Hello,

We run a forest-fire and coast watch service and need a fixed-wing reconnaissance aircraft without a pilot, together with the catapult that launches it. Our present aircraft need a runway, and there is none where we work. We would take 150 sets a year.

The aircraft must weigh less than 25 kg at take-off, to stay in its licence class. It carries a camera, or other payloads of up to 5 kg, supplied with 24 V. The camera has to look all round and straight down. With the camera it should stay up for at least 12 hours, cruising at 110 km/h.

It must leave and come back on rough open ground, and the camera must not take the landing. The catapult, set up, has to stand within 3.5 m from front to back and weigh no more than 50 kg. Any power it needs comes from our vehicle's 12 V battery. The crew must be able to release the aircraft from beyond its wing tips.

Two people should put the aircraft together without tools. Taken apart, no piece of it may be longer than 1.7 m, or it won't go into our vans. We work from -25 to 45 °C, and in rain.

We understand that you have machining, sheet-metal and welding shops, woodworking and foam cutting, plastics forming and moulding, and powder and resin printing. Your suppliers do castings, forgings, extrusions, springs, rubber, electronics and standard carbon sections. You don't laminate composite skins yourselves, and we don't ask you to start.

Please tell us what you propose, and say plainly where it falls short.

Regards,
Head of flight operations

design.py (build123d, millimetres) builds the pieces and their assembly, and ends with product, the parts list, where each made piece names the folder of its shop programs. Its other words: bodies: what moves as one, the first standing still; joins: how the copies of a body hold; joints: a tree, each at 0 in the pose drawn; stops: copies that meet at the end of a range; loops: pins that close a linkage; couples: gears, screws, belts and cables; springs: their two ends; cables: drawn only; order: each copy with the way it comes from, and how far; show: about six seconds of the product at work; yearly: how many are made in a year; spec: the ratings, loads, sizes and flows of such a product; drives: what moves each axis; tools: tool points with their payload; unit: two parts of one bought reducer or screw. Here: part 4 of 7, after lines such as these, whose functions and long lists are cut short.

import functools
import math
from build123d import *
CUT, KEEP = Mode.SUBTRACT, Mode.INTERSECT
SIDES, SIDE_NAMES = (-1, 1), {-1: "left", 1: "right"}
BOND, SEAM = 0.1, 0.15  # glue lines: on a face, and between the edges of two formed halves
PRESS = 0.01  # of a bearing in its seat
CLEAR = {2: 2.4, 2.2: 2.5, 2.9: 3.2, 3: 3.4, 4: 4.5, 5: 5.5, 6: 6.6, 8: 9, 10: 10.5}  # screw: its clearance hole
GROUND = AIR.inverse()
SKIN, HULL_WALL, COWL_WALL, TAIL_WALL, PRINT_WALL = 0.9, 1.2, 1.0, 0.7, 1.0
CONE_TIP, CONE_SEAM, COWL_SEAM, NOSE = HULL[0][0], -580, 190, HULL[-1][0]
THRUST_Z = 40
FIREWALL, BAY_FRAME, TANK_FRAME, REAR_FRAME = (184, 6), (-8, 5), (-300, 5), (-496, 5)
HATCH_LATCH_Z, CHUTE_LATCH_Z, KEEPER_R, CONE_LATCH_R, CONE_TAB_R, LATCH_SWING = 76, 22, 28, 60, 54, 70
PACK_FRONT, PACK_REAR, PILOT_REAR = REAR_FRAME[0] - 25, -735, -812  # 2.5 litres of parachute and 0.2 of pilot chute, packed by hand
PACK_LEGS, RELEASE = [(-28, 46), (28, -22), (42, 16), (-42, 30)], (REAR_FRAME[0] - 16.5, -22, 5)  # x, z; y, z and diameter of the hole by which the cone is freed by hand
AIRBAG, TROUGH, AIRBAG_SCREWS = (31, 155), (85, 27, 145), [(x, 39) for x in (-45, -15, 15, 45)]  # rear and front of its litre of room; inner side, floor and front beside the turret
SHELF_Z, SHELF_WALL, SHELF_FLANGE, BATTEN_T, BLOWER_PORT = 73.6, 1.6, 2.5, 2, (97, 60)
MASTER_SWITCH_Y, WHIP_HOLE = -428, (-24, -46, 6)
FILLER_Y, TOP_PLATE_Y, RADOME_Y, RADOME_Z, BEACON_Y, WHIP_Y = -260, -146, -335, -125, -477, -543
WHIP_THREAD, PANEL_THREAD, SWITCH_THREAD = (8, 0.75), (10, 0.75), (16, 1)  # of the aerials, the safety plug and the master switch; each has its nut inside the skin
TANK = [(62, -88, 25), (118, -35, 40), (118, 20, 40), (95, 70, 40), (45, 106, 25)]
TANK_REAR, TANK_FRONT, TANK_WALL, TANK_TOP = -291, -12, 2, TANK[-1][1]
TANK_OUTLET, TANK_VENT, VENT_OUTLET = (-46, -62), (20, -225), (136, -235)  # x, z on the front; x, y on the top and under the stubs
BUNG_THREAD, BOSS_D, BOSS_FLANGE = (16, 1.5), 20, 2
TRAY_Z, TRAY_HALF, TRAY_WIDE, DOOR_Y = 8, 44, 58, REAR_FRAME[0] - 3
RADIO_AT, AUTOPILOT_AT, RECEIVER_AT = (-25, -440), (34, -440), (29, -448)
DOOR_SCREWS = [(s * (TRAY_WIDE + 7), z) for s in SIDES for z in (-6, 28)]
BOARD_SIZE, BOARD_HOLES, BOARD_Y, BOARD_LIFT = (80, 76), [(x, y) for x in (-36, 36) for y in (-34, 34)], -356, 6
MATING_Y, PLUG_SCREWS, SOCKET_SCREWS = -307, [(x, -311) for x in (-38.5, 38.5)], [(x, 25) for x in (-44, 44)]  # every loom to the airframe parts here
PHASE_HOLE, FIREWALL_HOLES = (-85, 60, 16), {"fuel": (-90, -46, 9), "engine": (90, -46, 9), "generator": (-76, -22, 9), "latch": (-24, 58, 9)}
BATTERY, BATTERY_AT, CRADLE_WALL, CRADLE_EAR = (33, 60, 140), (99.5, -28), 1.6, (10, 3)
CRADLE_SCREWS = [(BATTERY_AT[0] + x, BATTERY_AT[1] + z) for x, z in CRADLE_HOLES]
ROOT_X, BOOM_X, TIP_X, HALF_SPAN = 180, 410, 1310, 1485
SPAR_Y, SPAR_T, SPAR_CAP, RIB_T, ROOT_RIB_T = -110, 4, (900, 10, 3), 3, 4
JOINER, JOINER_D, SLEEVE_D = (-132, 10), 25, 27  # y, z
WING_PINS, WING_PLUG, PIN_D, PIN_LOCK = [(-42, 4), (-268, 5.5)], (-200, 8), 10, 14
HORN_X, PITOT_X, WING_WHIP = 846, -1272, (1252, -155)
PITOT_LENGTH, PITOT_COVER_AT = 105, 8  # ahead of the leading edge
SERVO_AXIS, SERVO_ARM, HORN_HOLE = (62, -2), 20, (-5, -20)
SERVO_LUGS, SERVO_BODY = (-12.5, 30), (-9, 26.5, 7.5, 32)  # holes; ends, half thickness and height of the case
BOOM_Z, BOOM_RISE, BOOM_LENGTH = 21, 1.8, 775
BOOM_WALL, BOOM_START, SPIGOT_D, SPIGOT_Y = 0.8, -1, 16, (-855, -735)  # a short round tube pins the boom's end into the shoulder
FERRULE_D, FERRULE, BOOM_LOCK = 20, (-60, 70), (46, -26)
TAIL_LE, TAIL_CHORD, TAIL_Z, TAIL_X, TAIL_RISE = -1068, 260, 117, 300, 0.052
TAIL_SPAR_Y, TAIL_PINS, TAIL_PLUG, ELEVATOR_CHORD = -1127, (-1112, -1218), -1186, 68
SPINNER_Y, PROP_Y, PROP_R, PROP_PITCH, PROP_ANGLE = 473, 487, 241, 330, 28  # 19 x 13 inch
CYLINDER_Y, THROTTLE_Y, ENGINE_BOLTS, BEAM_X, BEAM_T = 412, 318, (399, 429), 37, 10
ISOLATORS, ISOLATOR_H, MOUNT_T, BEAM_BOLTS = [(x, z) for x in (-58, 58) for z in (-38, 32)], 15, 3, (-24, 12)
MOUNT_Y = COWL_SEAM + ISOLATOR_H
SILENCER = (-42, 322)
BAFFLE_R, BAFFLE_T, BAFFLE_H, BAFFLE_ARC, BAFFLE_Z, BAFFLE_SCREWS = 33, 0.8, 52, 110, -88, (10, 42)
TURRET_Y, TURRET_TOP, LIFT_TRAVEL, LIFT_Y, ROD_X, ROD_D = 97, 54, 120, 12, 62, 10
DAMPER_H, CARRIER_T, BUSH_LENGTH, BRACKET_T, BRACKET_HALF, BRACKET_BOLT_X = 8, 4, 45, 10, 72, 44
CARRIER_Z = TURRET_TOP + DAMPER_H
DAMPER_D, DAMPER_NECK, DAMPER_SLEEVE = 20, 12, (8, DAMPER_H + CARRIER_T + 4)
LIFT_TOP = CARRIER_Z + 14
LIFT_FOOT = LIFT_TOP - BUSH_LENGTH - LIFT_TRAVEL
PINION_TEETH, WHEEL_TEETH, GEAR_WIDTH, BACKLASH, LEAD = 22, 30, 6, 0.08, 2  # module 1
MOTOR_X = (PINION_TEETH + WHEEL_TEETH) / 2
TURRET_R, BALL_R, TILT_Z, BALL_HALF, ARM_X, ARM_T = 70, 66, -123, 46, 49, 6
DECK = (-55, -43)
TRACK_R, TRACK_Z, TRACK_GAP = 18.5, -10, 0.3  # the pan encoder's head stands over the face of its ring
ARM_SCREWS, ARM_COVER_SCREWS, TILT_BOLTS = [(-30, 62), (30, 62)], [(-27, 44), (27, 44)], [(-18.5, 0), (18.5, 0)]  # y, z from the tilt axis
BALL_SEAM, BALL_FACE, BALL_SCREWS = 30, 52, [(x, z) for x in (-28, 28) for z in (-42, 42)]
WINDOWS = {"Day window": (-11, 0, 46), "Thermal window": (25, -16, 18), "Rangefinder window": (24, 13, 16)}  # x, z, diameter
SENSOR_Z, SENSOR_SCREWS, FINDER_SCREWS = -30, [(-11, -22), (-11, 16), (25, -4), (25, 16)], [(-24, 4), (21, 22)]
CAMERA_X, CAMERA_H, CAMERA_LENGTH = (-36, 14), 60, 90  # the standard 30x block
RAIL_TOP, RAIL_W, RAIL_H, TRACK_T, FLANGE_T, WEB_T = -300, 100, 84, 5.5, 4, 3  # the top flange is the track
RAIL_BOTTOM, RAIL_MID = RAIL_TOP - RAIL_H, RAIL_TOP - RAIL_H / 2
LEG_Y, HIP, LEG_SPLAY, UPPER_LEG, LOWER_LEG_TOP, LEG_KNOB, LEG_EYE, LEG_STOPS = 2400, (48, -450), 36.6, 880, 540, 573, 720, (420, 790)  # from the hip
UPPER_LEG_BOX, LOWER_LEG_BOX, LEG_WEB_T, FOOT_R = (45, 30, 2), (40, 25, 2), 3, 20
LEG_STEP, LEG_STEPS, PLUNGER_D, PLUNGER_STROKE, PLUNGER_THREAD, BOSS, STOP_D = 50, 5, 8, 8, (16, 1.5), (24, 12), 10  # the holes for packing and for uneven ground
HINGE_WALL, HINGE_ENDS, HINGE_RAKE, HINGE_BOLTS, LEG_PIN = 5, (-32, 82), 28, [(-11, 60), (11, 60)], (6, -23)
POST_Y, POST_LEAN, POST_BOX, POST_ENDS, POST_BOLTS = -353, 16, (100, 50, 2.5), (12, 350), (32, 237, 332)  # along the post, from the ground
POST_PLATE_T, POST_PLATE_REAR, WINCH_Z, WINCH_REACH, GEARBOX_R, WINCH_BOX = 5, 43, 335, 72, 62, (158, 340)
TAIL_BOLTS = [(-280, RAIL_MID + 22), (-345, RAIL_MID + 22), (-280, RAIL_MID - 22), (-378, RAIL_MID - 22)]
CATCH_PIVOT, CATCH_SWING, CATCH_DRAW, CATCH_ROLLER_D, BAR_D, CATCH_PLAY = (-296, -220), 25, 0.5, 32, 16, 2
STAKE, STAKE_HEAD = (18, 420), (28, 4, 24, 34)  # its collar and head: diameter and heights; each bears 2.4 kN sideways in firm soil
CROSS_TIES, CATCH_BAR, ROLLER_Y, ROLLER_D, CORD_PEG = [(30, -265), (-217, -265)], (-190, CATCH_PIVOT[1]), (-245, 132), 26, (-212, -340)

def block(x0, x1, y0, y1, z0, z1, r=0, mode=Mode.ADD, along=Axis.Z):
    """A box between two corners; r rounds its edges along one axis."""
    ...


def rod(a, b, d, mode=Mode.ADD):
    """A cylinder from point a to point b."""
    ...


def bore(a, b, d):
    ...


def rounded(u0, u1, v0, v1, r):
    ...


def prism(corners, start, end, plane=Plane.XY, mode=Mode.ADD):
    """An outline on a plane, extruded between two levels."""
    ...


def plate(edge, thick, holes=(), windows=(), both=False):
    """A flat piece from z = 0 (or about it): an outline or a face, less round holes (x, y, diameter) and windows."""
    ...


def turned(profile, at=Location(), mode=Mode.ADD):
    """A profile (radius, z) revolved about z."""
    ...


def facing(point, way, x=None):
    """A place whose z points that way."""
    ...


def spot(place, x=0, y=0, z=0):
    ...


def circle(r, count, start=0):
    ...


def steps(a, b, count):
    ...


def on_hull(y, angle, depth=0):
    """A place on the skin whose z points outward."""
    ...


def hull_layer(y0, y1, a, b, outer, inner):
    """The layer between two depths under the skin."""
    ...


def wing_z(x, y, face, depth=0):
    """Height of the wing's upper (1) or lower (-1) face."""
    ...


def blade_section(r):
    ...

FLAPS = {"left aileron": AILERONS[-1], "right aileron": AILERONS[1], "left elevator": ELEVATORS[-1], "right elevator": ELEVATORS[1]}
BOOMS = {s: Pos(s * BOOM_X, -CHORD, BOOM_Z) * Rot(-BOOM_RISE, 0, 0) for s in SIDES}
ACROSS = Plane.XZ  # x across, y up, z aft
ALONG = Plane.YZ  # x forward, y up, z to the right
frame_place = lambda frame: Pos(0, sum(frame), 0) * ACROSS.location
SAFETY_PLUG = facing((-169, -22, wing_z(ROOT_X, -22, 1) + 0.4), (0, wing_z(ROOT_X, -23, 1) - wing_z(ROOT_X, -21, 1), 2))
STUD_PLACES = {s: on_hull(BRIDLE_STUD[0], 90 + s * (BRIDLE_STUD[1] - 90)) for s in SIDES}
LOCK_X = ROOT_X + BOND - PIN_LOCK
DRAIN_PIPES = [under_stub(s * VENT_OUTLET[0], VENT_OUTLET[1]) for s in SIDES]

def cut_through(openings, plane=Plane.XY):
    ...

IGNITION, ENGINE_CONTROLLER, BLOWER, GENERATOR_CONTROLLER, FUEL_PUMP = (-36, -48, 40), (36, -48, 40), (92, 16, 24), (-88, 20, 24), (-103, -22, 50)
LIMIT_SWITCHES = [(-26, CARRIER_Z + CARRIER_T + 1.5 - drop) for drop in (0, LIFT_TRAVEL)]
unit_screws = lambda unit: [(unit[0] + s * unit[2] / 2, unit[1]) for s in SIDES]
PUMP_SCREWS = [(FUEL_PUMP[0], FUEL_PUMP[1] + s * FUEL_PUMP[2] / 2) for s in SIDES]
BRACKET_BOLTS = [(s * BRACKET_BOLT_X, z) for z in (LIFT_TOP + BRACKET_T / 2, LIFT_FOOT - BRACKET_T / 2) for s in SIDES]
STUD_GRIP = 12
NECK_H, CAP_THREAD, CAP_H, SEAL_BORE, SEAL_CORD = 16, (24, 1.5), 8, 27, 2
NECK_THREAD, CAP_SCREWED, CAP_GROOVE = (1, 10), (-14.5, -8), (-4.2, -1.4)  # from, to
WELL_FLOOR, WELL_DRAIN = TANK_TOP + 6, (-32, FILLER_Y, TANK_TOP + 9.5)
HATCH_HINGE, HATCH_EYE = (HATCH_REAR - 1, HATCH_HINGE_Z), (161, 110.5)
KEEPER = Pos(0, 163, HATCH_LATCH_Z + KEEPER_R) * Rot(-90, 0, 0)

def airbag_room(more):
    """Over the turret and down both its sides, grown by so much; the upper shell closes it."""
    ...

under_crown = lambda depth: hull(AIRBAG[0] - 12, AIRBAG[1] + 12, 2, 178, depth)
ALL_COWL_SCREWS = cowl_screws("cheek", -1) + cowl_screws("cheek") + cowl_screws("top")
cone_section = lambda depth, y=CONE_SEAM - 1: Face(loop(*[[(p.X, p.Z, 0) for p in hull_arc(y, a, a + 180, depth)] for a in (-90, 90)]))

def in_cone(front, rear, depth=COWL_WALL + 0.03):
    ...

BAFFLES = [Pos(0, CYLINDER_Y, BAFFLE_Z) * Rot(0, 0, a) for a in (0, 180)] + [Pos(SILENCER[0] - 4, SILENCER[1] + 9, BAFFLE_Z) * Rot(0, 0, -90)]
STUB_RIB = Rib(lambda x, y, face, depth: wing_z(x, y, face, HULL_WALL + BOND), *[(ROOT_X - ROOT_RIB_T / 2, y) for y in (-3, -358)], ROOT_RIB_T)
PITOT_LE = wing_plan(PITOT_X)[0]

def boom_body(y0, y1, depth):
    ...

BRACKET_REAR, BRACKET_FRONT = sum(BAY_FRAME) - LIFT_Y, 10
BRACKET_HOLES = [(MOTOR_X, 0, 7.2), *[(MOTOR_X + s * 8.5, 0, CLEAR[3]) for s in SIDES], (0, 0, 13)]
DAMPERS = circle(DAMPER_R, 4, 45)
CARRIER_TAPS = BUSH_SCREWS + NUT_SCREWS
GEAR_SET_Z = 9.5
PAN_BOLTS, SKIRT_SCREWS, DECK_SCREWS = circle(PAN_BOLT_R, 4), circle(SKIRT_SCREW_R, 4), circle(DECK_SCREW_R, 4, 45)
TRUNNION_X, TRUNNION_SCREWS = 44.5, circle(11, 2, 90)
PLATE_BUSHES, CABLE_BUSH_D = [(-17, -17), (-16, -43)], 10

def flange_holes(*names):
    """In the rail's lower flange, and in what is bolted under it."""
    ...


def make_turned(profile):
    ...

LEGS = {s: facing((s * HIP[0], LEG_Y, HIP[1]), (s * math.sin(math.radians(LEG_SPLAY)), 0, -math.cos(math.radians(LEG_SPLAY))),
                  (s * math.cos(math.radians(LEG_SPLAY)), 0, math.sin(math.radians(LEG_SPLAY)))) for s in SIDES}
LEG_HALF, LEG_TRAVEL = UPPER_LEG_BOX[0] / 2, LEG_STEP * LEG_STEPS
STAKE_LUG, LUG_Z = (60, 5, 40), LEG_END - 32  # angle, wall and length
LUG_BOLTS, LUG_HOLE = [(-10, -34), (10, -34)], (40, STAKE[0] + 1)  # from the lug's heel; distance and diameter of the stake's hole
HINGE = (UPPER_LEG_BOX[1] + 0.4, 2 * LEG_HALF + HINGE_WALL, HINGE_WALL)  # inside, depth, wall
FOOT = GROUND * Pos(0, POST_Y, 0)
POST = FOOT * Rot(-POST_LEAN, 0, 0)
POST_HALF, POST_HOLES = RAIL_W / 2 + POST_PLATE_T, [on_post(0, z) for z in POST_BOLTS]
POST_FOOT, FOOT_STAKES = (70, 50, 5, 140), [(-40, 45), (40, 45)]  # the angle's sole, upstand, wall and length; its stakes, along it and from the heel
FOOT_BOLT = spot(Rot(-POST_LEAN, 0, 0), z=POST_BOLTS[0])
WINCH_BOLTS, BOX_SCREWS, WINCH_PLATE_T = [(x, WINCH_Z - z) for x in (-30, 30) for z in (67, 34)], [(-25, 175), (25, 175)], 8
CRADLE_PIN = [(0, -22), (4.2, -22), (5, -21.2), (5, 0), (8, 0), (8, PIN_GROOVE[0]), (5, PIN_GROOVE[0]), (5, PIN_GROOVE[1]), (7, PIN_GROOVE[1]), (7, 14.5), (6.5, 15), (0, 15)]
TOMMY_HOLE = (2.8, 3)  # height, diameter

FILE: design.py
def make_cradle_pin():
    with BuildPart() as part:
        turned(CRADLE_PIN)
        bore((-9, 0, TOMMY_HOLE[0]), (9, 0, TOMMY_HOLE[0]), TOMMY_HOLE[1])
    return part.part


# ======================================================================== Standard parts

CAP_HEAD = {2: (3.8, 1.5), 3: (5.5, 2.5), 4: (7, 3), 5: (8.5, 4), 6: (10, 5), 8: (13, 6), 10: (16, 8)}  # diameter, key
BUTTON_HEAD = {3: (5.7, 1.65, 2), 4: (7.6, 2.2, 2.5), 5: (9.5, 2.75, 3), 6: (10.5, 3.3, 4), 8: (14, 4.4, 5)}  # diameter, height, key
NYLON_NUT = {3: (5.5, 2.4, 4), 6: (10, 5.2, 7), 8: (13, 6.8, 9.2), 10: (16, 8.4, 11.4)}  # flats, height of the hexagon, height
BEARINGS = {625: (5, 8.5, 16, 5), 6801: (12, 14.9, 21, 5), 6804: (20, 23.8, 32, 7), 6005: (25, 32, 47, 12)}  # bore, inner ring, outside, width
hexagon = lambda flats: circle(flats / math.sqrt(3), 6)
shank = lambda d, length: [(0, -length), (0.39 * d, -length), (d / 2, 0.12 * d - length), (d / 2, 0)]


def cap_screw(d, length):
    head, key = CAP_HEAD[d]
    with BuildPart() as part:
        turned([*shank(d, length), (head / 2, 0), (head / 2, 0.9 * d), (head / 2 - 0.1 * d, d), (0, d)])
        prism(hexagon(key), 0.45 * d, d, mode=CUT)
    return part.part


def button_screw(d, length):
    head, high, key = BUTTON_HEAD[d]
    with BuildPart() as part:
        turned([*shank(d, length), (head / 2, 0), (head / 2, 0.15 * high), (0.45 * head, 0.4 * high), (0.23 * head, high), (0, high)])
        prism(hexagon(key), 0.4 * high, high, mode=CUT)
    return part.part


def tapping_screw(d, length):
    with BuildPart() as part:
        turned([(0, -length), (0.1 * d, -length), (d / 2, 0.8 * d - length), (d / 2, 0), (0.95 * d, 0), (0.95 * d, 0.48 * d), (0.62 * d, 0.83 * d), (0, 0.83 * d)])
        block(-0.5 * d, 0.5 * d, -0.1 * d, 0.1 * d, 0.4 * d, d, mode=CUT)
        block(-0.1 * d, 0.1 * d, -0.5 * d, 0.5 * d, 0.4 * d, d, mode=CUT)
    return part.part


def set_screw(d, length):
    with BuildPart() as part:
        turned([*shank(d, length), (0, 0)])
        prism(hexagon(d / 2), -d / 2, 0, mode=CUT)
    return part.part


def lock_nut(d):
    flats, hexed, high = NYLON_NUT[d]
    with BuildPart() as part:
        prism(hexagon(flats), 0, hexed)
        rod((0, 0, hexed), (0, 0, high), 0.92 * flats)
        bore((0, 0, 0), (0, 0, high), d)
    return part.part


def plain_nut(d, flats, high):
    with BuildPart() as part:
        prism(hexagon(flats), 0, high)
        bore((0, 0, 0), (0, 0, high), d)
    return part.part


def flanged_nut(d, barrel, length, flange, thick=0.8):
    """Its flange stands on z = 0, and its barrel points down."""
    return make_turned([(d / 2, -length), (barrel / 2, -length), (barrel / 2, 0), (flange / 2, 0), (flange / 2, thick), (d / 2, thick)])


def tapped_bar(length, d=BAR_D):
    """Tapped M10 at both ends, about its middle."""
    ends = [(0, 20 - length / 2), (5, 20 - length / 2), (5, -length / 2), (d / 2 - 0.01, -length / 2)]
    return make_turned(ends + [(r, -z) for r, z in ends[::-1]])


def ring(inside, outside, start, end):
    with BuildPart() as part:
        rod((0, 0, start), (0, 0, end), outside)
        if inside:
            bore((0, 0, start), (0, 0, end), inside)
    return part.part


def dowel(d, length):
    return make_turned([(0, 0), (0.4 * d, 0), (d / 2, 0.1 * d), (d / 2, length - 0.1 * d), (0.4 * d, length), (0, length)])


def inner_ring(size):
    return ring(*BEARINGS[size][:2], 0, BEARINGS[size][3])


def outer_ring(size):
    _, inner, outer, wide = BEARINGS[size]
    lip = outer / 2 - 0.14 * (outer - inner) - 0.4
    return make_turned([(inner / 2 + 0.05, 0.3), (lip, 0.3), (lip, 0), (outer / 2, 0), (outer / 2, wide), (lip, wide), (lip, wide - 0.3), (inner / 2 + 0.05, wide - 0.3)])


def thumb_screw():
    return make_turned([*shank(4, 20), (5, 0), (5, 1), (7, 1), (7, 4.5), (0, 4.5)])


def damper():
    """The lower half of a captive mount. The carrier lies between it and the upper ring, both in compression, and a screw runs through them: the turret can't come away."""
    inside, neck, outside = DAMPER_SLEEVE[0] / 2, DAMPER_NECK / 2, DAMPER_D / 2
    return make_turned([(inside, 0), (outside, 0), (outside, DAMPER_H), (neck, DAMPER_H), (neck, DAMPER_H + CARRIER_T), (inside, DAMPER_H + CARRIER_T)])


def isolator(d, outside, high, deep, stud=0):
    """A rubber bobbin, tapped at its top and tapped or studded at z = 0."""
    foot = shank(d, stud) if stud else [(0, deep), (d / 2, deep), (d / 2, 0)]
    return make_turned([*foot, (outside / 2, 0), (outside / 2, high), (d / 2, high), (d / 2, high - deep), (0, high - deep)])


# ======================================================================== Bought units, by their outsides

def unit_box(w, h, high, pitch=0, r=3):
    """A cased unit on z = 0, with two M3 holes in its base."""
    with BuildPart() as part:
        block(-w / 2, w / 2, -h / 2, h / 2, 0, high, r)
        for side in SIDES if pitch else ():
            bore((side * pitch / 2, 0, 0), (side * pitch / 2, 0, 7), 3)
    return part.part


def tank_bung():
    """It unscrews through the belly's opening, and brings the pickup hose and its filter out with it."""
    with BuildPart() as part:
        turned([(0, -19), (2.5, -19), (2.5, -9), (BUNG_THREAD[0] / 2, -9), (BUNG_THREAD[0] / 2, 0), (10.5, 0), (10.5, 2), (2.5, 2), (2.5, 16), (0, 16)])
        prism(hexagon(12), 2, 8)
        bore((0, 0, -19), (0, 0, 16), 3)
    return part.part


def fuel_pump():
    with BuildPart() as part:
        plate(rounded(-5, 5, -FUEL_PUMP[2] / 2 - 4, FUEL_PUMP[2] / 2 + 4, 3), 2, holes=[(0, s * FUEL_PUMP[2] / 2, CLEAR[3]) for s in SIDES])
        block(-17, 17, -20, 20, 0, 26, 3)
    return part.part


def drawer_plug():
    low = TRAY_Z + 3
    with BuildPart() as part:
        block(-34, 34, MATING_Y - 8, MATING_Y, low, 37)
        block(-43, 43, MATING_Y - 8, MATING_Y, low, low + 8)
        block(-30, 30, MATING_Y, MATING_Y + 5.5, 17, 33, 3, along=Axis.Y)
        for x, y in PLUG_SCREWS:
            bore((x, y, low), (x, y, low + 7), 3)
    return part.part


def drawer_socket():
    with BuildPart() as part:
        block(-56, 56, MATING_Y + 0.3, TANK_FRAME[0], 13, 37, 3, along=Axis.Y)
        block(-30.3, 30.3, MATING_Y, MATING_Y + 6, 16.7, 33.3, 3, CUT, Axis.Y)
        for x, z in SOCKET_SCREWS:
            bore((x, MATING_Y, z), (x, TANK_FRAME[0], z), 3)
    return part.part


def radio():
    """Its case, with the finned sink and the fan on top."""
    with BuildPart() as part:
        block(-32, 32, -31, 31, 0, 15, 3)
        for x in steps(-27, 27, 12):
            block(x - 0.6, x + 0.6, -30, 30, 15, 26)
        prism(rounded(-20, 20, -20, 20, 4), 26, 36)
        turned([(9, 25.9), (19, 25.9), (19, 36), (9, 36)], mode=CUT)
    return part.part


def servo_case():
    rear, front, half, high = SERVO_BODY
    with BuildPart() as part:
        block(rear, front, -half, half, -high, 0, 1.5)
        block(SERVO_LUGS[0] - 3, SERVO_LUGS[1] + 3, -half, half, -8, -6, 1.5)
        for x in SERVO_LUGS:
            bore((x, 0, -9), (x, 0, -5), CLEAR[2.2])
        bore((0, 0, -8), (0, 0, 0), 6.06)
    return part.part


def servo_arm():
    """The output shaft with its splined arm, which points along +y."""
    with BuildPart() as part:
        rod((0, 0, -8), (0, 0, 1), 6)
        prism([(-4.5, -4.5, 3.8), (4.5, -4.5, 3.8), (3.2, SERVO_ARM + 3.4, 2.5), (-3.2, SERVO_ARM + 3.4, 2.5)], 1, 4)
        bore((0, 0, -3), (0, 0, 4), 3)
        bore((0, SERVO_ARM, 0), (0, SERVO_ARM, 4), 2.04)
    return part.part


ARM_EYE = (SERVO_AXIS[0], SERVO_AXIS[1] - SERVO_ARM)
PUSHROD = math.dist(ARM_EYE, HORN_HOLE)


def pushrod():
    """An M3 rod with a clevis at each end; its pins lie along x, at y = 0 and y = PUSHROD."""
    with BuildPart() as part:
        rod((0, 14, 0), (0, PUSHROD - 14, 0), 3)
        for y, way in ((0, 1), (PUSHROD, -1)):
            block(-3.5, 3.5, y - 3 * way, y + 18 * way, -2.6, 2.6, 2, along=Axis.X)
            block(-1.65, 1.65, y - 4 * way, y + 13 * way, -3, 3, mode=CUT)
            bore((-4, y, 0), (4, y, 0), 2 - PRESS)
    return part.part


def spar_cap():
    length, high, thick = SPAR_CAP
    with BuildPart() as part:
        block(0, length, -high / 2, high / 2, -thick / 2, thick / 2)
    return part.part


def boom_tube():
    """Its mean stiffness is 1400 N m2, so the pair turns the tail by 0.006 degrees a newton."""
    with BuildPart() as part:
        add(boom_body(BOOM_START, -BOOM_LENGTH, 0))
        add(boom_body(0, -BOOM_LENGTH - 1, BOOM_WALL), mode=CUT)
    return part.part


def module_plug():
    with BuildPart() as part:
        turned([(0, -16), (6, -16), (6, 0), (4, 0), (4, 5), (3.4, 6), (0, 6)])
        block(3.2, 5, -3, 3, 0, 7, mode=CUT)  # its key
    return part.part


def module_socket():
    with BuildPart() as part:
        turned([(4.1, 0), (6, 0), (6, 18), (0, 18), (0, 6.5), (4.1, 6.5)])
        block(3.35, 4.5, -2.5, 2.5, 0.5, 7)
    return part.part


def baffle_bosses(place, root):
    for z in BAFFLE_SCREWS:
        add((Solid.make_cylinder(3.5, 20, Plane((root, 0, z), z_dir=(1, 0, 0))) & Solid.make_cylinder(BAFFLE_R, BAFFLE_H)).moved(place))
        bore(spot(place, BAFFLE_R - 7, 0, z), spot(place, BAFFLE_R + 1, 0, z), 3)


def engine():
    """Crankcase, lugs, hanging finned cylinder, rocker cover, and intake pipe; y as in the aircraft, z from the thrust line."""
    y = CYLINDER_Y
    with BuildPart() as part:
        turned([(0, 362), (13, 362), (13, 382), (29, 382, 4), (29, 440, 8), (17, 446), (16, 465), (0, 465)], Rot(-90, 0, 0))
        block(-BEAM_X - 6, BEAM_X + 6, ENGINE_BOLTS[0] - 7, ENGINE_BOLTS[1] + 7, 0, 6, 3)
        fins = [p for z in range(-90, -34, 6) for p in ((22, z), (31, z), (31, z + 2), (22, z + 2))]
        turned([(0, -116), (24, -116, 10), (27, -94), (22, -94), *fins, (22, -20), (0, -20)], Pos(0, y, 0))
        rod((10, y - 15, -100), (10, THROTTLE_Y + 42, -100), 16)
        rod((10, THROTTLE_Y + 48, -106), (10, THROTTLE_Y + 48, -42), 18)
        rod((10, THROTTLE_Y + 54, -48), (10, THROTTLE_Y, -48), 16)
        rod((0, THROTTLE_Y, -58), (0, THROTTLE_Y, -33), 30)
        rod((-6, y - 16, -108), (-8, y - 46, -120), 12)  # spark plug with its cap
        rod((-10, y - 12, -100), (-34, y - 12, -100), 18)  # exhaust stub
        for place in BAFFLES[:2]:
            baffle_bosses(place, 20)
        bore((-20, y - 12, -100), (-35, y - 12, -100), 14)
        bore((0, THROTTLE_Y, -43), (0, THROTTLE_Y, -32), 20)
        bore((0, THROTTLE_Y, -38), (0, THROTTLE_Y - 16, -38), 3)
        bore((0, 360, 0), (0, 466, 0), 15.06)
        for v in ENGINE_BOLTS:
            for side in SIDES:
                bore((side * BEAM_X, v, -1), (side * BEAM_X, v, 7), CLEAR[5])
    return part.part


def crankshaft():
    """Along z, as y in the aircraft: generator stub, journal, propeller driver, M10 shaft."""
    front = SPINNER_Y + 43
    return make_turned([(0, 343), (4, 343), (4, 359), (7.5, 359), (7.5, 465.5), (19, 465.5), (19, SPINNER_Y), (5, SPINNER_Y), (5, front), (2, front), (2, front - 13), (0, front - 13)])


def generator_rotor():
    return make_turned([(4, 354), (31, 354, 2), (31, 376), (26.5, 376), (26.5, 359), (4, 359)])


def throttle_body():
    """With its servo's housing; the butterfly's shaft lies along x."""
    with BuildPart() as part:
        turned([(8, -43), (10, -43), (10, -33), (14, -33), (14, 12), (11, 12), (11, 22), (8, 22)])
        block(12, 30, -30, 9, -9, 9, 2)
        bore((-15, 0, 0), (24, 0, 0), 4.06)
    return part.part


def butterfly():
    with BuildPart() as part:
        rod((-14, 0, 0), (24, 0, 0), 4)
        rod((0, 0, -0.5), (0, 0, 0.5), 15.4)
    return part.part


def silencer():
    """A black can behind the cylinder, with its header; its tail pipe leads the gas out below and beside the belly."""
    (x, y), port = SILENCER, CYLINDER_Y - 12
    with BuildPart() as part:
        turned([(0, -132), (6, -132), (6, -112), (19, -112, 6), (19, -36, 6), (0, -36)], Pos(x - 4, y, 0))
        rod((-22, port, -100), (-48, port, -100), 14)
        rod((-43, port + 5, -100), (x - 1, y, -100), 15)
        rod((x - 1, y, -124), (x - 53, y - 10, -162), 13)
        baffle_bosses(BAFFLES[2], 24)
    return part.part


def propeller():
    """The shaft along y; it turns clockwise, seen from behind."""
    blade = Solid.make_loft([blade_section(r) for r in (12, 26, 40, 55, 70, 92, 115, 138, 160, 180, 200, 217, 230, 237, PROP_R)])
    with BuildPart() as part:
        rod((0, -10, 0), (0, 10, 0), 36)
        add([blade, blade.rotate(Axis.Y, 180)])
        bore((0, -11, 0), (0, 11, 0), 10.05)
    return part.part


def whip(length, d=6):
    """Its base stands on z = 0."""
    r = WHIP_THREAD[0] / 2
    return make_turned([(0, -9), (r, -9), (r, 0), (7, 0), (7, 1), (d / 2 + 2, 1), (d / 2 + 2, 9), (d / 2, 13), (d / 2, length, d / 2 - 0.1), (0, length)])


def pitot_cover():
    """A padded pouch with a tab, from which the twisted streamer hangs; z points forward along the tube, and y down."""
    ribbon = [((6, 0, 84), 0), ((17, 16, 66), -10), ((27, 96, 37), -5), ((37, 149, -18), -45), ((47, 208, -58), -70)]  # middle, twist
    with BuildPart() as part:
        prism([(-17, 0, 5), (8, 0, 5), (10, 40, 30), (25, 84, 12), (20, 104, 8), (-19, 102, 3), (-19, 92, 3), (-12, 86, 6)], -8, 8, ALONG)
        add(Solid.make_loft([Wire.make_rect(1.5, 24, Plane(at, x_dir=X, z_dir=Y).rotated((0, twist, 0))) for at, twist in ribbon], ruled=True))
        bore((0, 0, 0), (0, 0, PITOT_LENGTH - PITOT_COVER_AT + 2), 6)
    return part.part


def parachute():
    """Its bag is sewn smaller than the cone ring's bore and clears both tongues, so the cone slides off it freely, and it leaves through the shells' mouth."""
    with BuildPart() as part:
        add(in_cone(PACK_FRONT, PACK_REAR))
        extrude(ACROSS.offset(-PACK_FRONT - 1) * cone_section(4, CONE_SEAM - 13), PACK_FRONT - PACK_REAR + 2, dir=(0, -1, 0), mode=KEEP)
        block(-100, 100, PACK_REAR - 1, PACK_FRONT + 1, CHUTE_LATCH_Z - CONE_TAB_R + 1, CHUTE_LATCH_Z + CONE_TAB_R - 1, mode=KEEP)
    return part.part


def pilot_chute():
    """Packed on its conical spring, between the parachute and the cone's plug."""
    with BuildPart() as part:
        add(in_cone(PACK_REAR, PILOT_REAR))
    return part.part


BATTEN_TOP = SHELF_Z + SHELF_WALL + BATTEN_T


def airbag():
    """Folded into the whole room under the crown; only the batten in its neck is screwed down."""
    with BuildPart() as part:
        add(airbag_room(0))
        add(under_crown(HULL_WALL + 0.3), mode=KEEP)
        add(hull_layer(AIRBAG[0] - 6, AIRBAG[1] + 6, 57, 123, -1, 4.5), mode=CUT)
        for x, y in AIRBAG_SCREWS:
            bore((x, y, SHELF_Z), (x, y, 140), CLEAR[3])
            bore((x, y, BATTEN_TOP), (x, y, 140), 8)
    return part.part


def gear_motor():
    with BuildPart() as part:
        turned([(0, -66), (12.2, -66), (12.2, -24), (12.5, -24), (12.5, 0), (3.5, 0), (3.5, 2.5), (2.03, 2.5), (2.03, -10), (0, -10)])
        for side in SIDES:
            bore((side * 8.5, 0, 0), (side * 8.5, 0, -8), 3)
    return part.part


def flatted_shaft(profile, d, start, end):
    with BuildPart() as part:
        turned(profile)
        block(d / 2 - 0.5, d, -d, d, start, end, mode=CUT)
    return part.part


def lead_screw():
    low, top, seat = LIFT_FOOT - LIFT_TOP, 25, 2.503  # 5 k5
    return flatted_shaft([(0, low - 6), (seat, low - 6), (seat, low), (4, low), (4, 0), (seat, 0), (seat, 5), (2.49, 6), (2.49, top), (0, top)], 5, 14, top)


def flanged_bush(inside, outside, low, high, flange, holes):
    """Its flange, 4 thick, stands on z = 0."""
    with BuildPart() as part:
        rod((0, 0, low), (0, 0, high), outside)
        prism(flange, 0, 4)
        cut_through([[(0, 0, inside)]] + [[(*p, CLEAR[3])] for p in holes])
    return part.part


def bolted_ring(inside, outside, high):
    """A stator or encoder that two M2 screws hold on a yoke arm."""
    with BuildPart() as part:
        plate([(0, 0, outside)], high, holes=[(0, 0, inside), *[(*p, 2) for p in TILT_BOLTS]])
    return part.part

def sensor(corners, y0, y1, window, lens, screws):
    """A camera block on the shelf, with its lens barrel toward a window."""
    x, z, _ = WINDOWS[window]
    with BuildPart() as part:
        block(*corners[:2], y0, y1, *corners[2:], 3, along=Axis.Y)
        rod((x, y1, z), (x, BALL_FACE - 5, z), lens)
        for u, v in screws:
            bore((u, v, SENSOR_Z), (u, v, SENSOR_Z + 6), 3)
    return part.part


def day_camera():
    with BuildPart() as part:
        add(sensor((*CAMERA_X, SENSOR_Z, SENSOR_Z + CAMERA_H), BALL_FACE - 5 - CAMERA_LENGTH, 26, "Day window", 44, SENSOR_SCREWS[:2]))
        for y, z in FINDER_SCREWS:
            bore((CAMERA_X[1], y, z), (CAMERA_X[1] - 4, y, z), 2)
    return part.part


def rangefinder():
    """Screwed to the day camera's side."""
    x = CAMERA_X[1]
    with BuildPart() as part:
        add(sensor((x, x + 20, 0, 26), -20, 17, "Rangefinder window", 12, []))
        block(x, x + 3, -27.5, 24.5, 1, 25)
        for y, z in FINDER_SCREWS:
            bore((x, y, z), (x + 3, y, z), CLEAR[2])
    return part.part


def track_roller():
    """Flanged, on an M10 stud; z points out through the carriage plate."""
    return make_turned([(0, -20), (ROLLER_D / 2, -20), (ROLLER_D / 2, -2.7), (15.4, -2.7), (15.4, -0.4), (8, -0.4), (8, 0), (5, 0), (5, 19), (0, 19)])


def lock_pin(d, grip):
    """A ball lock pin; its balls stand out past the far face."""
    return make_turned([(0, -grip - 9), (0.4 * d, -grip - 9), (d / 2 - 0.03, -grip - 7), (d / 2 - 0.03, 0), (0.85 * d, 0), (0.85 * d, 4), (0.6 * d, 4), (0.6 * d, 20), (1.1 * d, 24), (1.1 * d, 29, 2), (0, 29)])


PLUNGER_COLLAR, PLUNGER_NOSE = (6, 9), 0.5 - LEG_WEB_T - UPPER_LEG_BOX[2]  # z is measured from the boss's foot


def plunger_body():
    with BuildPart() as part:
        rod((0, 0, PLUNGER_NOSE), (0, 0, BOSS[1]), PLUNGER_THREAD[0])
        prism(hexagon(19), BOSS[1], BOSS[1] + 8)
        rod((0, 0, BOSS[1]), (0, 0, 28), 14)
        bore((0, 0, PLUNGER_NOSE), (0, 0, 28), PLUNGER_D + 0.1)
        bore((0, 0, PLUNGER_COLLAR[0]), (0, 0, PLUNGER_COLLAR[1] + PLUNGER_STROKE), 12)
    return part.part


def plunger_pin():
    """With its knob; the spring in the body pushes it into a hole of the lower leg."""
    r, (low, high) = PLUNGER_D / 2, PLUNGER_COLLAR
    return make_turned([(0, -11), (r - 1, -11), (r, -10), (r, low), (5.8, low), (5.8, high), (r, high), (r, 28), (7.5, 28), (7.5, 36), (15, 40), (15, 50, 6), (0, 50)])


def stake(place):
    """Its collar stands on z = 0, and a claw draws it by the head."""
    (d, length), (wide, collar, neck, top) = STAKE, STAKE_HEAD
    with BuildPart() as part:
        turned([(0, -length), (1, -length), (d / 2, 40 - length), (d / 2, 0), (wide / 2, 0), (wide / 2, collar), (d / 2, collar), (d / 2, neck), (wide / 2, neck), (wide / 2, top, 3), (0, top)])
        split(bisect_by=Plane(place.inverse() * GROUND), keep=Keep.TOP)
    return part.part


def lanyard_handle():
    """It lies on the ground, along x."""
    with BuildPart() as part:
        block(-45, 45, -10, 10, 0, 18, 6, along=Axis.X)
        rod((0, 0, 9), (0, 30, 9), 12)
    return part.part


def winch_remote():
    with BuildPart() as part:
        block(-22, 22, 0, 110, 0, 28, 10)
        for y, d in ((28, 14), (52, 14), (86, 24)):  # in, out, stop
            rod((0, y, 28), (0, y, 28 + d / 4), d)
    return part.part


def leg_foot():
    w, h, wall = LOWER_LEG_BOX[:2] + (LOWER_LEG_BOX[2] - 0.03,)  # its ribs stand proud of the bore
    with BuildPart() as part:
        block(wall - w / 2, w / 2 - wall, wall - h / 2, h / 2 - wall, -30, 0)
        block(-w / 2, w / 2, -h / 2, h / 2, 0, 5)
        turned([(0, 4), (16, 4), (FOOT_R, 12), (FOOT_R, 12 + FOOT_R, FOOT_R - 0.01), (0, 12 + FOOT_R)])
    return part.part


def winch_frame():
    """Gearbox on the left, motor on the right; the drum's axis is x, and its base faces -y."""
    with BuildPart() as part:
        prism([(*p, 12) for p in circle(GEARBOX_R, 8, 22.5)], -148, -62, ALONG)
        for x in (-146, -88):  # the seams of the gearbox's end and flange
            add(Solid.make_box(1.5, 140, 140, Plane((x, -70, -70))).cut(Solid.make_cylinder(55, 1.5, ALONG.offset(x))), mode=CUT)
        add(Solid.make_cone(56, 42, 20, Plane((-148, 0, 0), z_dir=(-1, 0, 0))))
        rod((62, 0, 0), (160, 0, 0), 92)
        for side in SIDES:
            prism([(-WINCH_REACH, -136, 6), (-26, -136, 14), (-8, -52), (52, -52, 20), (52, 52, 20), (-40, 52, 20), (-WINCH_REACH, 12, 6)], side * 48, side * 62, ALONG)
        rod((-74, -44, -115), (62, -44, -115), 38)  # tie bar
        for y, z in ((-56, 24), (-62, -34)):
            turned([(0, 0), (6.5, 0), (6.5, 7), (5.5, 8), (0, 8)], facing((-62, y, z), (-1, 0, 0)))
        block(-48, 48, -WINCH_REACH, 16 - WINCH_REACH, -82, -18)
        bore((-60, 0, 0), (60, 0, 0), 30.1)
        bore((-168, 0, 0), (-158, 0, 0), 62)
        for x, z in WINCH_BOLTS:
            bore((x, -WINCH_REACH, z - WINCH_Z), (x, 16 - WINCH_REACH, z - WINCH_Z), 10)
    return part.part


def winch_flag():
    """The winch's red hand-saver strap, with its clip; it hangs from z = 0, under the gearbox."""
    with BuildPart() as part:
        prism([(-122, 0), (-74, 0), (-72, -21, 8), (-98, -71, 8), (-146, -35, 8)], 0, 4, ACROSS)
        rod((-134, -2, -39), (-134, -2, -77), 4)
        turned([(0, 0), (5, 0, 2), (5, 8, 2), (0, 8)], Pos(-134, -2, -84))
    return part.part


def winch_dial():
    """The knob in the gearbox's end that frees the drum."""
    with BuildPart() as part:
        rod((-170, 0, 0), (-158, 0, 0), 61.9)
        for side in SIDES:
            block(-171, -162, side * 5, side * 19, -20, 20, 6, CUT, Axis.X)
    return part.part


def winch_drum():
    return make_turned([(0, -59.9), (15, -59.9), (15, -47), (52, -47), (52, -43), (24, -43), (24, 43), (52, 43), (52, 47), (15, 47), (15, 59.9), (0, 59.9)])


def winch_box():
    """With the seam of its lid, and the lid's four screws."""
    low, high = WINCH_BOX
    with BuildPart() as part:
        block(-42, 42, low, high, 0, 24, 5)
        block(-41, 41, low + 1, high - 1, 24, 25, 4)
        block(-42, 42, low, high, 25, 30, 5)
        for x in (-35, 35):
            for z in (low + 7, high - 7):
                turned([(0, 0), (3.5, 0), (3.5, 1), (2, 2.2), (0, 2.2)], Pos(x, z, 30))
        for x, z in BOX_SCREWS:
            bore((x, z, 0), (x, z, 14), 6)
    return part.part


# ======================================================================== Where every copy stands, in the aircraft's frame

HERE = [Location()]
X, Y, Z = Vector(1, 0, 0), Vector(0, 1, 0), Vector(0, 0, 1)
FLIP = Rot(180, 0, 0)
on = lambda place, points, z=0, flip=False: [place * Pos(x, y, z) * (FLIP if flip else Location()) for x, y in points]
both_sides = lambda places_of: [place for side in SIDES for place in places_of(side)]

FIRE_AT, BAY_AT, REAR_AT = frame_place(FIREWALL), frame_place(BAY_FRAME), frame_place(REAR_FRAME)
DOOR_AT = Pos(0, REAR_FRAME[0], 0) * ACROSS.location
LATCH_SERVOS = [FIRE_AT * Pos(0, HATCH_LATCH_Z, FIREWALL[1] + 8), DOOR_AT * Pos(0, CHUTE_LATCH_Z, 3 + 8)]
BAYS = [flap.bay for flap in FLAPS.values()]
THRUST = Pos(0, 0, THRUST_Z)
SHAFT = THRUST * Rot(0, PROP_ANGLE, 0) * Rot(-90, 0, 0)  # z forward, x along the blades
MOUNT_AT = Pos(0, MOUNT_Y + MOUNT_T, THRUST_Z) * ACROSS.location
TRAY_TOP = TRAY_Z + 3
TANK_PORT = facing((TANK_OUTLET[0], TANK_FRONT, TANK_OUTLET[1]), Y)
LIFT = Pos(0, LIFT_Y, 0)
BRACKETS = [LIFT * Pos(0, 0, LIFT_TOP), LIFT * Pos(0, 0, LIFT_FOOT) * Rot(0, 180, 0)]
GEAR_Z = LIFT_TOP + BRACKET_T + 2
GEARS = [LIFT * Pos(0, 0, GEAR_Z), LIFT * Pos(MOTOR_X, 0, GEAR_Z) * Rot(0, 0, 180 / PINION_TEETH)]
CARRIER_TOP = LIFT * Pos(0, 0, CARRIER_Z + CARRIER_T)
TURRET = Pos(0, TURRET_Y, TURRET_TOP)
BALL = TURRET * Pos(0, 0, TILT_Z)
ARMS = [BALL * facing((s * ARM_X, 0, 0), X * s, Y * s) for s in SIDES]
TRUNNIONS = [BALL * facing((s * TRUNNION_X, 0, 0), X * s, Y * s) for s in SIDES]
WINCH = POST * Pos(0, POST_BOX[1] / 2 + WINCH_REACH, WINCH_Z)
PITOT = facing((PITOT_X, PITOT_LE, 1), Y, X)
sideways = lambda side, x, points: [facing((side * x, *p), X * side, Y) for p in points]
on_flange = lambda which: [Pos(x, y, RAIL_BOTTOM + FLANGE_T) for x, y, _ in flange_holes(which)]
under_rail = lambda which, thick: [p * Pos(0, 0, -FLANGE_T - thick) * FLIP for p in on_flange(which)]
on_leg = lambda side, face, out, x, z, way, x_way=None: LEGS[side] * facing((x, -side * face * (LOWER_LEG_BOX[1] / 2 + out), z), way, x_way)  # face: 1 front, -1 rear
PAN_DRIVER = TURRET * Pos(-38.5, -38.5, -3) * Rot(0, 0, -45) * FLIP  # its two pads leave room for the tip of a damper's screw
through_hinge = lambda way, points: [LEGS[s] * facing((x, -s * way * (HINGE[0] / 2 + HINGE_WALL), z), Y * -s * way) for s in SIDES for x, z in points]  # way: 1 front, -1 rear
through_stops = lambda way, out: [LEGS[s] * facing((0, -s * way * (UPPER_LEG_BOX[1] / 2 + out), z), Y * -s * way) for s in SIDES for z in LEG_STOPS]
PLUNGERS, LEG_PINS = [leg * facing((LEG_HALF + LEG_WEB_T, 0, LEG_KNOB), X) for leg in LEGS.values()], through_hinge(1, [LEG_PIN])
POST_FEET = [FOOT * Pos(s * POST_HALF, FOOT_BOLT.Y, 0) * Rot(0, 0, -90 * s) for s in SIDES]
STAKE_LUGS = [on_leg(s, -1, 0, 0, LUG_Z, -Z, X * -s) for s in SIDES]
LEG_STAKES = [facing(at, way, way.cross(spot(FOOT, z=1) - FOOT.position)) for p in STAKE_LUGS for at in [spot(p, 0, LUG_HOLE[0], STAKE_LUG[1])] for way in [Plane(p).z_dir]]
POST_STAKES = [p * Pos(x, y, POST_FOOT[2]) for p in POST_FEET for x, y in FOOT_STAKES]
stakes_of = lambda k: {f"{nth} post stake": 2 * k - 2 + n for n, nth in enumerate(("first", "second"), 1)}  # those of the k-th foot, with their numbers
CROSS_BOLTS, HANK_AT = TAIL_BOLTS + POST_HOLES[1:], (0, 510)
WING_PIN_AT = both_sides(lambda s: [facing((s * (ROOT_X + BOND), *p), X * -s, Y) for p in WING_PINS])
TAIL_PIN_AT = both_sides(lambda s: [facing((s * TAIL_X, y, TAIL_Z), X * s, Y) for y in TAIL_PINS])
ROOT_PLUGS = [facing((s * (ROOT_X + BOND / 2), *WING_PLUG), X * -s, Y) for s in SIDES]
BOOM_PLUGS = [BOOMS[s] * facing((0, FERRULE[1], 0), Y, X) for s in SIDES]
TAIL_PLUGS = [facing((s * (TAIL_X + BOND / 2), TAIL_PLUG, TAIL_Z), X * s, Y) for s in SIDES]
under_wing = lambda x, y: facing((x, y, wing_z(x, y, -1)), (wing_z(x + 1, y, -1) - wing_z(x - 1, y, -1), wing_z(x, y + 1, -1) - wing_z(x, y - 1, -1), -2))
WING_WHIPS = [under_wing(s * WING_WHIP[0], WING_WHIP[1]) for s in SIDES]
BELLY_WHIP, BEACON, SWITCH = (on_hull(y, 270, -0.05) for y in (WHIP_Y, BEACON_Y, MASTER_SWITCH_Y))
behind = lambda place, grip: place * Pos(0, 0, -grip) * FLIP  # a nut on the hollow side of a skin bears on its corners

AT = {
    # Fuselage
    "Firewall": [FIRE_AT], "Bay frame": [BAY_AT], "Tank frame": [frame_place(TANK_FRAME)], "Rear frame": [REAR_AT],
    "Stub rib": [STUB_RIB.place(s) for s in SIDES],
    "Pin block": [Pos(s * LOCK_X, *WING_PINS[0]) for s in SIDES],
    "Fuselage sleeve": [facing((-ROOT_X, *JOINER), X)], "Tank collar": both_sides(lambda s: sideways(s, TANK[1][0] + 0.1, [JOINER])),
    "Tank pad": [facing((s * 88, BAY_FRAME[0], -8), -Y, Z) for s in SIDES] + [facing((s * 80, sum(TANK_FRAME), -14), Y, X) for s in SIDES],
    "Filler neck": [Pos(0, FILLER_Y, TANK_TOP)], "Neck seal": [Pos(0, FILLER_Y, WELL_FLOOR - 1.5)], "Cap seal": [Pos(0, FILLER_Y, TANK_TOP + NECK_H + sum(CAP_GROOVE) / 2)],
    "Filler cap": [Pos(0, FILLER_Y, TANK_TOP + NECK_H) * Rot(0, 0, 90)], "Drain pipe": DRAIN_PIPES,
    "Tank boss": [TANK_PORT], "Fuel pickup": [TANK_PORT * Pos(0, 0, BOSS_FLANGE)], "Tank vent": [Pos(*TANK_VENT, TANK_TOP)],
    "Fuel pump": on(BAY_AT, [FUEL_PUMP[:2]], flip=True), "Pump screw": on(BAY_AT, PUMP_SCREWS, -2, True), "Pump nut": on(BAY_AT, PUMP_SCREWS, BAY_FRAME[1]),
    "Battery cradle": on(BAY_AT, [BATTERY_AT], flip=True), "Battery": on(BAY_AT, [BATTERY_AT], flip=True),
    "Battery screw": on(BAY_AT, CRADLE_SCREWS, -CRADLE_EAR[1], True), "Battery nut": on(BAY_AT, CRADLE_SCREWS, BAY_FRAME[1]),
    "Ignition unit": on(FIRE_AT, [IGNITION[:2]], flip=True), "Engine controller": on(FIRE_AT, [ENGINE_CONTROLLER[:2]], flip=True),
    "Firewall screw": on(FIRE_AT, unit_screws(IGNITION) + unit_screws(ENGINE_CONTROLLER), FIREWALL[1]),
    "Airbag blower": on(FIRE_AT, [BLOWER[:2]], FIREWALL[1]), "Generator controller": on(FIRE_AT, [GENERATOR_CONTROLLER[:2]], FIREWALL[1]),
    "Unit screw": on(FIRE_AT, unit_screws(BLOWER) + unit_screws(GENERATOR_CONTROLLER), flip=True),
    "Limit switch": on(BAY_AT, LIMIT_SWITCHES), "Limit magnet": on(CARRIER_TOP, [(LIMIT_SWITCHES[0][0], -8.5)]),
    "Pack plate": [DOOR_AT * Pos(0, 0, 3)], "Pack screw": on(DOOR_AT, PACK_LEGS, flip=True),
    "Bridle washer": [p * Pos(0, 0, -STUD_GRIP) * FLIP for p in STUD_PLACES.values()],
    "Bridle nut": [p * Pos(0, 0, -STUD_GRIP - 1.6) * FLIP for p in STUD_PLACES.values()], "Bridle stud": list(STUD_PLACES.values()),
    "Safety plug": [SAFETY_PLUG], "Phase grommet": on(FIRE_AT, [PHASE_HOLE[:2]], flip=True), "Firewall grommet": on(FIRE_AT, [h[:2] for h in FIREWALL_HOLES.values()], flip=True),
    "Airbag screw": on(Pos(0, 0, BATTEN_TOP), AIRBAG_SCREWS), "Airbag nut": on(Pos(0, 0, SHELF_Z), AIRBAG_SCREWS, flip=True),
    "Hatch pin": [facing((-20, *HATCH_HINGE), X)], "Keeper pin": [KEEPER * Pos(0, 0, -4)],
    "Latch servo": LATCH_SERVOS, "Latch servo arm": LATCH_SERVOS, "Latch hook": [LATCH_SERVOS[0] * Pos(0, 0, 4)], "Cone latch": [LATCH_SERVOS[1] * Pos(0, 0, 4)],
    "Hook screw": [p * Pos(0, 0, z) for p, z in zip(LATCH_SERVOS, (6, 7))], "Hook pin": [p * Pos(0, SERVO_ARM, 1) for p in LATCH_SERVOS],
    "Latch screw": [s for p in LATCH_SERVOS for s in on(p, [(x, 0) for x in SERVO_LUGS], -6)],
    "Latch nut": [s for p, wall in zip(LATCH_SERVOS, (FIREWALL[1], 3)) for s in on(p, [(x, 0) for x in SERVO_LUGS], -8 - wall, True)],
    "Link aerial": [Pos(0, RADOME_Y, RADOME_Z + 1.4)], "Beacon aerial": [BEACON], "Belly whip": [BELLY_WHIP], "Master switch": [SWITCH],
    "Whip nut": [behind(p, SKIN + 0.05) for p in WING_WHIPS] + [behind(BELLY_WHIP, HULL_WALL + 0.15)], "Beacon nut": [behind(BEACON, HULL_WALL + 0.15)],
    "Switch nut": [behind(SWITCH, HULL_WALL + 0.2)], "Plug nut": [behind(SAFETY_PLUG, HULL_WALL + 0.4)],
    # Electronics drawer
    "Bay door": [DOOR_AT], "Door screw": on(DOOR_AT, DOOR_SCREWS, 3), "Door nut": on(REAR_AT, DOOR_SCREWS, flip=True), "Tray": [Pos(0, 0, TRAY_Z)],
    "Board spacer": on(Pos(0, BOARD_Y, TRAY_TOP), BOARD_HOLES), "Power board": [Pos(0, BOARD_Y, TRAY_TOP + BOARD_LIFT)],
    "Board screw": on(Pos(0, BOARD_Y, TRAY_TOP + BOARD_LIFT + 1.6), BOARD_HOLES), "Board nut": on(Pos(0, BOARD_Y, TRAY_Z), BOARD_HOLES, flip=True),
    "Autopilot pad": [Pos(*AUTOPILOT_AT, TRAY_TOP)], "Autopilot": [Pos(*AUTOPILOT_AT, TRAY_TOP + 4)], "Satellite receiver": [Pos(*RECEIVER_AT, TRAY_TOP + 26)], "Radio": [Pos(*RADIO_AT, TRAY_TOP)],
    "Plug screw": on(Pos(0, 0, TRAY_Z), PLUG_SCREWS, flip=True), "Socket screw": on(frame_place(TANK_FRAME), SOCKET_SCREWS, flip=True),
    # Engine
    "Isolator": on(Pos(0, 0, THRUST_Z) * FIRE_AT, ISOLATORS, flip=True), "Isolator screw": on(Pos(0, 0, THRUST_Z) * FIRE_AT, ISOLATORS, FIREWALL[1]),
    "Mount plate": [MOUNT_AT], "Mount screw": on(MOUNT_AT, ISOLATORS, flip=True),
    "Engine beam": [Pos(s * BEAM_X - BEAM_T / 2, MOUNT_Y + MOUNT_T, THRUST_Z) * ALONG.location for s in SIDES],
    "Beam screw": on(MOUNT_AT, [(s * BEAM_X, z) for s in SIDES for z in BEAM_BOLTS], MOUNT_T),
    "Engine": [THRUST], "Engine screw": on(THRUST, [(s * BEAM_X, y) for s in SIDES for y in ENGINE_BOLTS], 6), "Silencer": [THRUST],
    "Baffle": [THRUST * p for p in BAFFLES], "Baffle screw": [THRUST * p * facing((BAFFLE_R + BAFFLE_T, 0, z), X) for p in BAFFLES for z in BAFFLE_SCREWS],
    "Crankshaft": [SHAFT], "Generator stator": [SHAFT], "Generator rotor": [SHAFT], "Rotor nut": [SHAFT * Pos(0, 0, 354) * FLIP],
    "Throttle set screw": [THRUST * facing((0, THROTTLE_Y - 15, -38), -Y)],
    **{name: [THRUST * Pos(0, THROTTLE_Y, 0)] for name in ("Throttle body", "Throttle butterfly", "Air filter")},
    "Spinner backplate": [SHAFT * Pos(0, 0, SPINNER_Y)], "Propeller": [Pos(0, PROP_Y, THRUST_Z) * Rot(0, PROP_ANGLE, 0)],
    "Propeller washer": [SHAFT * Pos(0, 0, PROP_Y + 10)], "Propeller nut": [SHAFT * Pos(0, 0, PROP_Y + 12)],
    "Spinner": [SHAFT * Pos(0, 0, SPINNER_Y + 2)], "Spinner screw": [SHAFT * Pos(0, 0, SPINNER_Y + 64)], "Cowl screw": ALL_COWL_SCREWS,
    # Lift
    "Lift bracket": BRACKETS, "Bracket screw": on(BAY_AT, BRACKET_BOLTS, BRACKET_REAR - BRACKET_FRONT, True), "Bracket nut": on(BAY_AT, BRACKET_BOLTS, BAY_FRAME[1]),
    "Guide rod": [LIFT * Pos(s * ROD_X, 0, LIFT_FOOT - BRACKET_T) for s in SIDES],
    "Rod set screw": [b * facing((s * (ROD_X + ROD_D / 2 + 5), 0, BRACKET_T / 2), X * s) for b in BRACKETS for s in SIDES],
    "Screw bearing outer": BRACKETS, "Screw bearing inner": BRACKETS, "Lead screw": BRACKETS[:1],
    "Lift motor": [BRACKETS[0] * Pos(MOTOR_X, 0, 0)], "Lift motor shaft": [GEARS[1]], "Motor screw": on(BRACKETS[0], [h[:2] for h in BRACKET_HOLES[1:3]], BRACKET_T),
    "Lift wheel": GEARS[:1], "Lift pinion": GEARS[1:], "Gear set screw": [g * facing((d / 2 + 4.5, 0, GEAR_SET_Z), X) for g, d in zip(GEARS, (5, 4))],
    "Lift carrier": [LIFT * Pos(0, 0, CARRIER_Z)], "Lead nut": [CARRIER_TOP], "Guide bush": on(CARRIER_TOP, [(s * ROD_X, 0) for s in SIDES]), "Carrier screw": on(CARRIER_TOP, CARRIER_TAPS, 4),
    "Turret damper": on(TURRET, DAMPERS), "Damper sleeve": on(TURRET, DAMPERS), "Damper ring": on(TURRET, DAMPERS, DAMPER_H + CARRIER_T),
    "Damper washer": on(TURRET, DAMPERS, DAMPER_SLEEVE[1]), "Damper screw": on(TURRET, DAMPERS, DAMPER_SLEEVE[1] + 1), "Payload plug": on(TURRET, [(22, 0)]),
    # Turret
    **{name: [TURRET] for name in ("Pan housing", "Pan shaft", "Turret skirt", "Yoke deck", "Pan stator", "Pan rotor", "Pan encoder ring", "Pan nut", "Slip ring", "Slip ring rotor", "Pan seal")},
    "Turret plate": [TURRET * Pos(0, 0, -3)], "Pan bearing outer": [TURRET * Pos(0, 0, z) for z in (-38, -31)], "Pan bearing inner": [TURRET * Pos(0, 0, z) for z in (-38, -31)],
    "Pan encoder": [TURRET * Pos(TRACK_R, 0, -3) * FLIP], "Pan driver": [PAN_DRIVER * Pos(0, 0, 1)], "Driver pad": on(PAN_DRIVER, [(s * 12.5, 0) for s in SIDES]),
    "Tilt driver": [TURRET * Pos(0, -50, DECK[0] + 2)],
    "Cable bush": on(TURRET, PLATE_BUSHES),
    "Housing screw": on(TURRET, PAN_BOLTS), "Skirt screw": on(TURRET, SKIRT_SCREWS), "Deck screw": on(TURRET, DECK_SCREWS, DECK[0] + 3.2, True),
    "Yoke arm": ARMS, "Arm screw": [s for arm in ARMS for s in on(arm, ARM_SCREWS, ARM_T)],
    "Arm cover": [BALL * Rot(0, 0, a) for a in (180, 0)], "Arm cover screw": [s for arm in ARMS for s in on(arm, ARM_COVER_SCREWS, ARM_T + 3)],
    "Tilt bearing outer": ARMS, "Tilt bearing inner": ARMS, "Tilt screw": [s for arm in ARMS for s in on(arm, TILT_BOLTS, flip=True)],
    **{name: [arm * Pos(0, 0, ARM_T)] for arm, names in zip(ARMS, (("Tilt stator", "Tilt rotor"), ("Tilt encoder", "Tilt encoder ring"))) for name in names},
    "Trunnion": TRUNNIONS, "Trunnion screw": [s for t in TRUNNIONS for s in on(t, TRUNNION_SCREWS, 2)],
    **{name: [BALL] for name in ("Ball shell", "Ball face", "Day camera", "Thermal camera", "Rangefinder")},
    **{name: [BALL * facing((x, BALL_FACE - 2, z), Y)] for name, (x, z, _) in WINDOWS.items()},
    "Face screw": [BALL * facing((x, BALL_SEAM + 2.5, z), Y) for x, z in BALL_SCREWS], "Sensor shelf": [BALL * Pos(0, 0, SENSOR_Z - 2)],
    "Camera screw": on(BALL, SENSOR_SCREWS, SENSOR_Z - 2, True), "Rangefinder screw": [BALL * p for p in sideways(1, CAMERA_X[1] + 3, FINDER_SCREWS)],
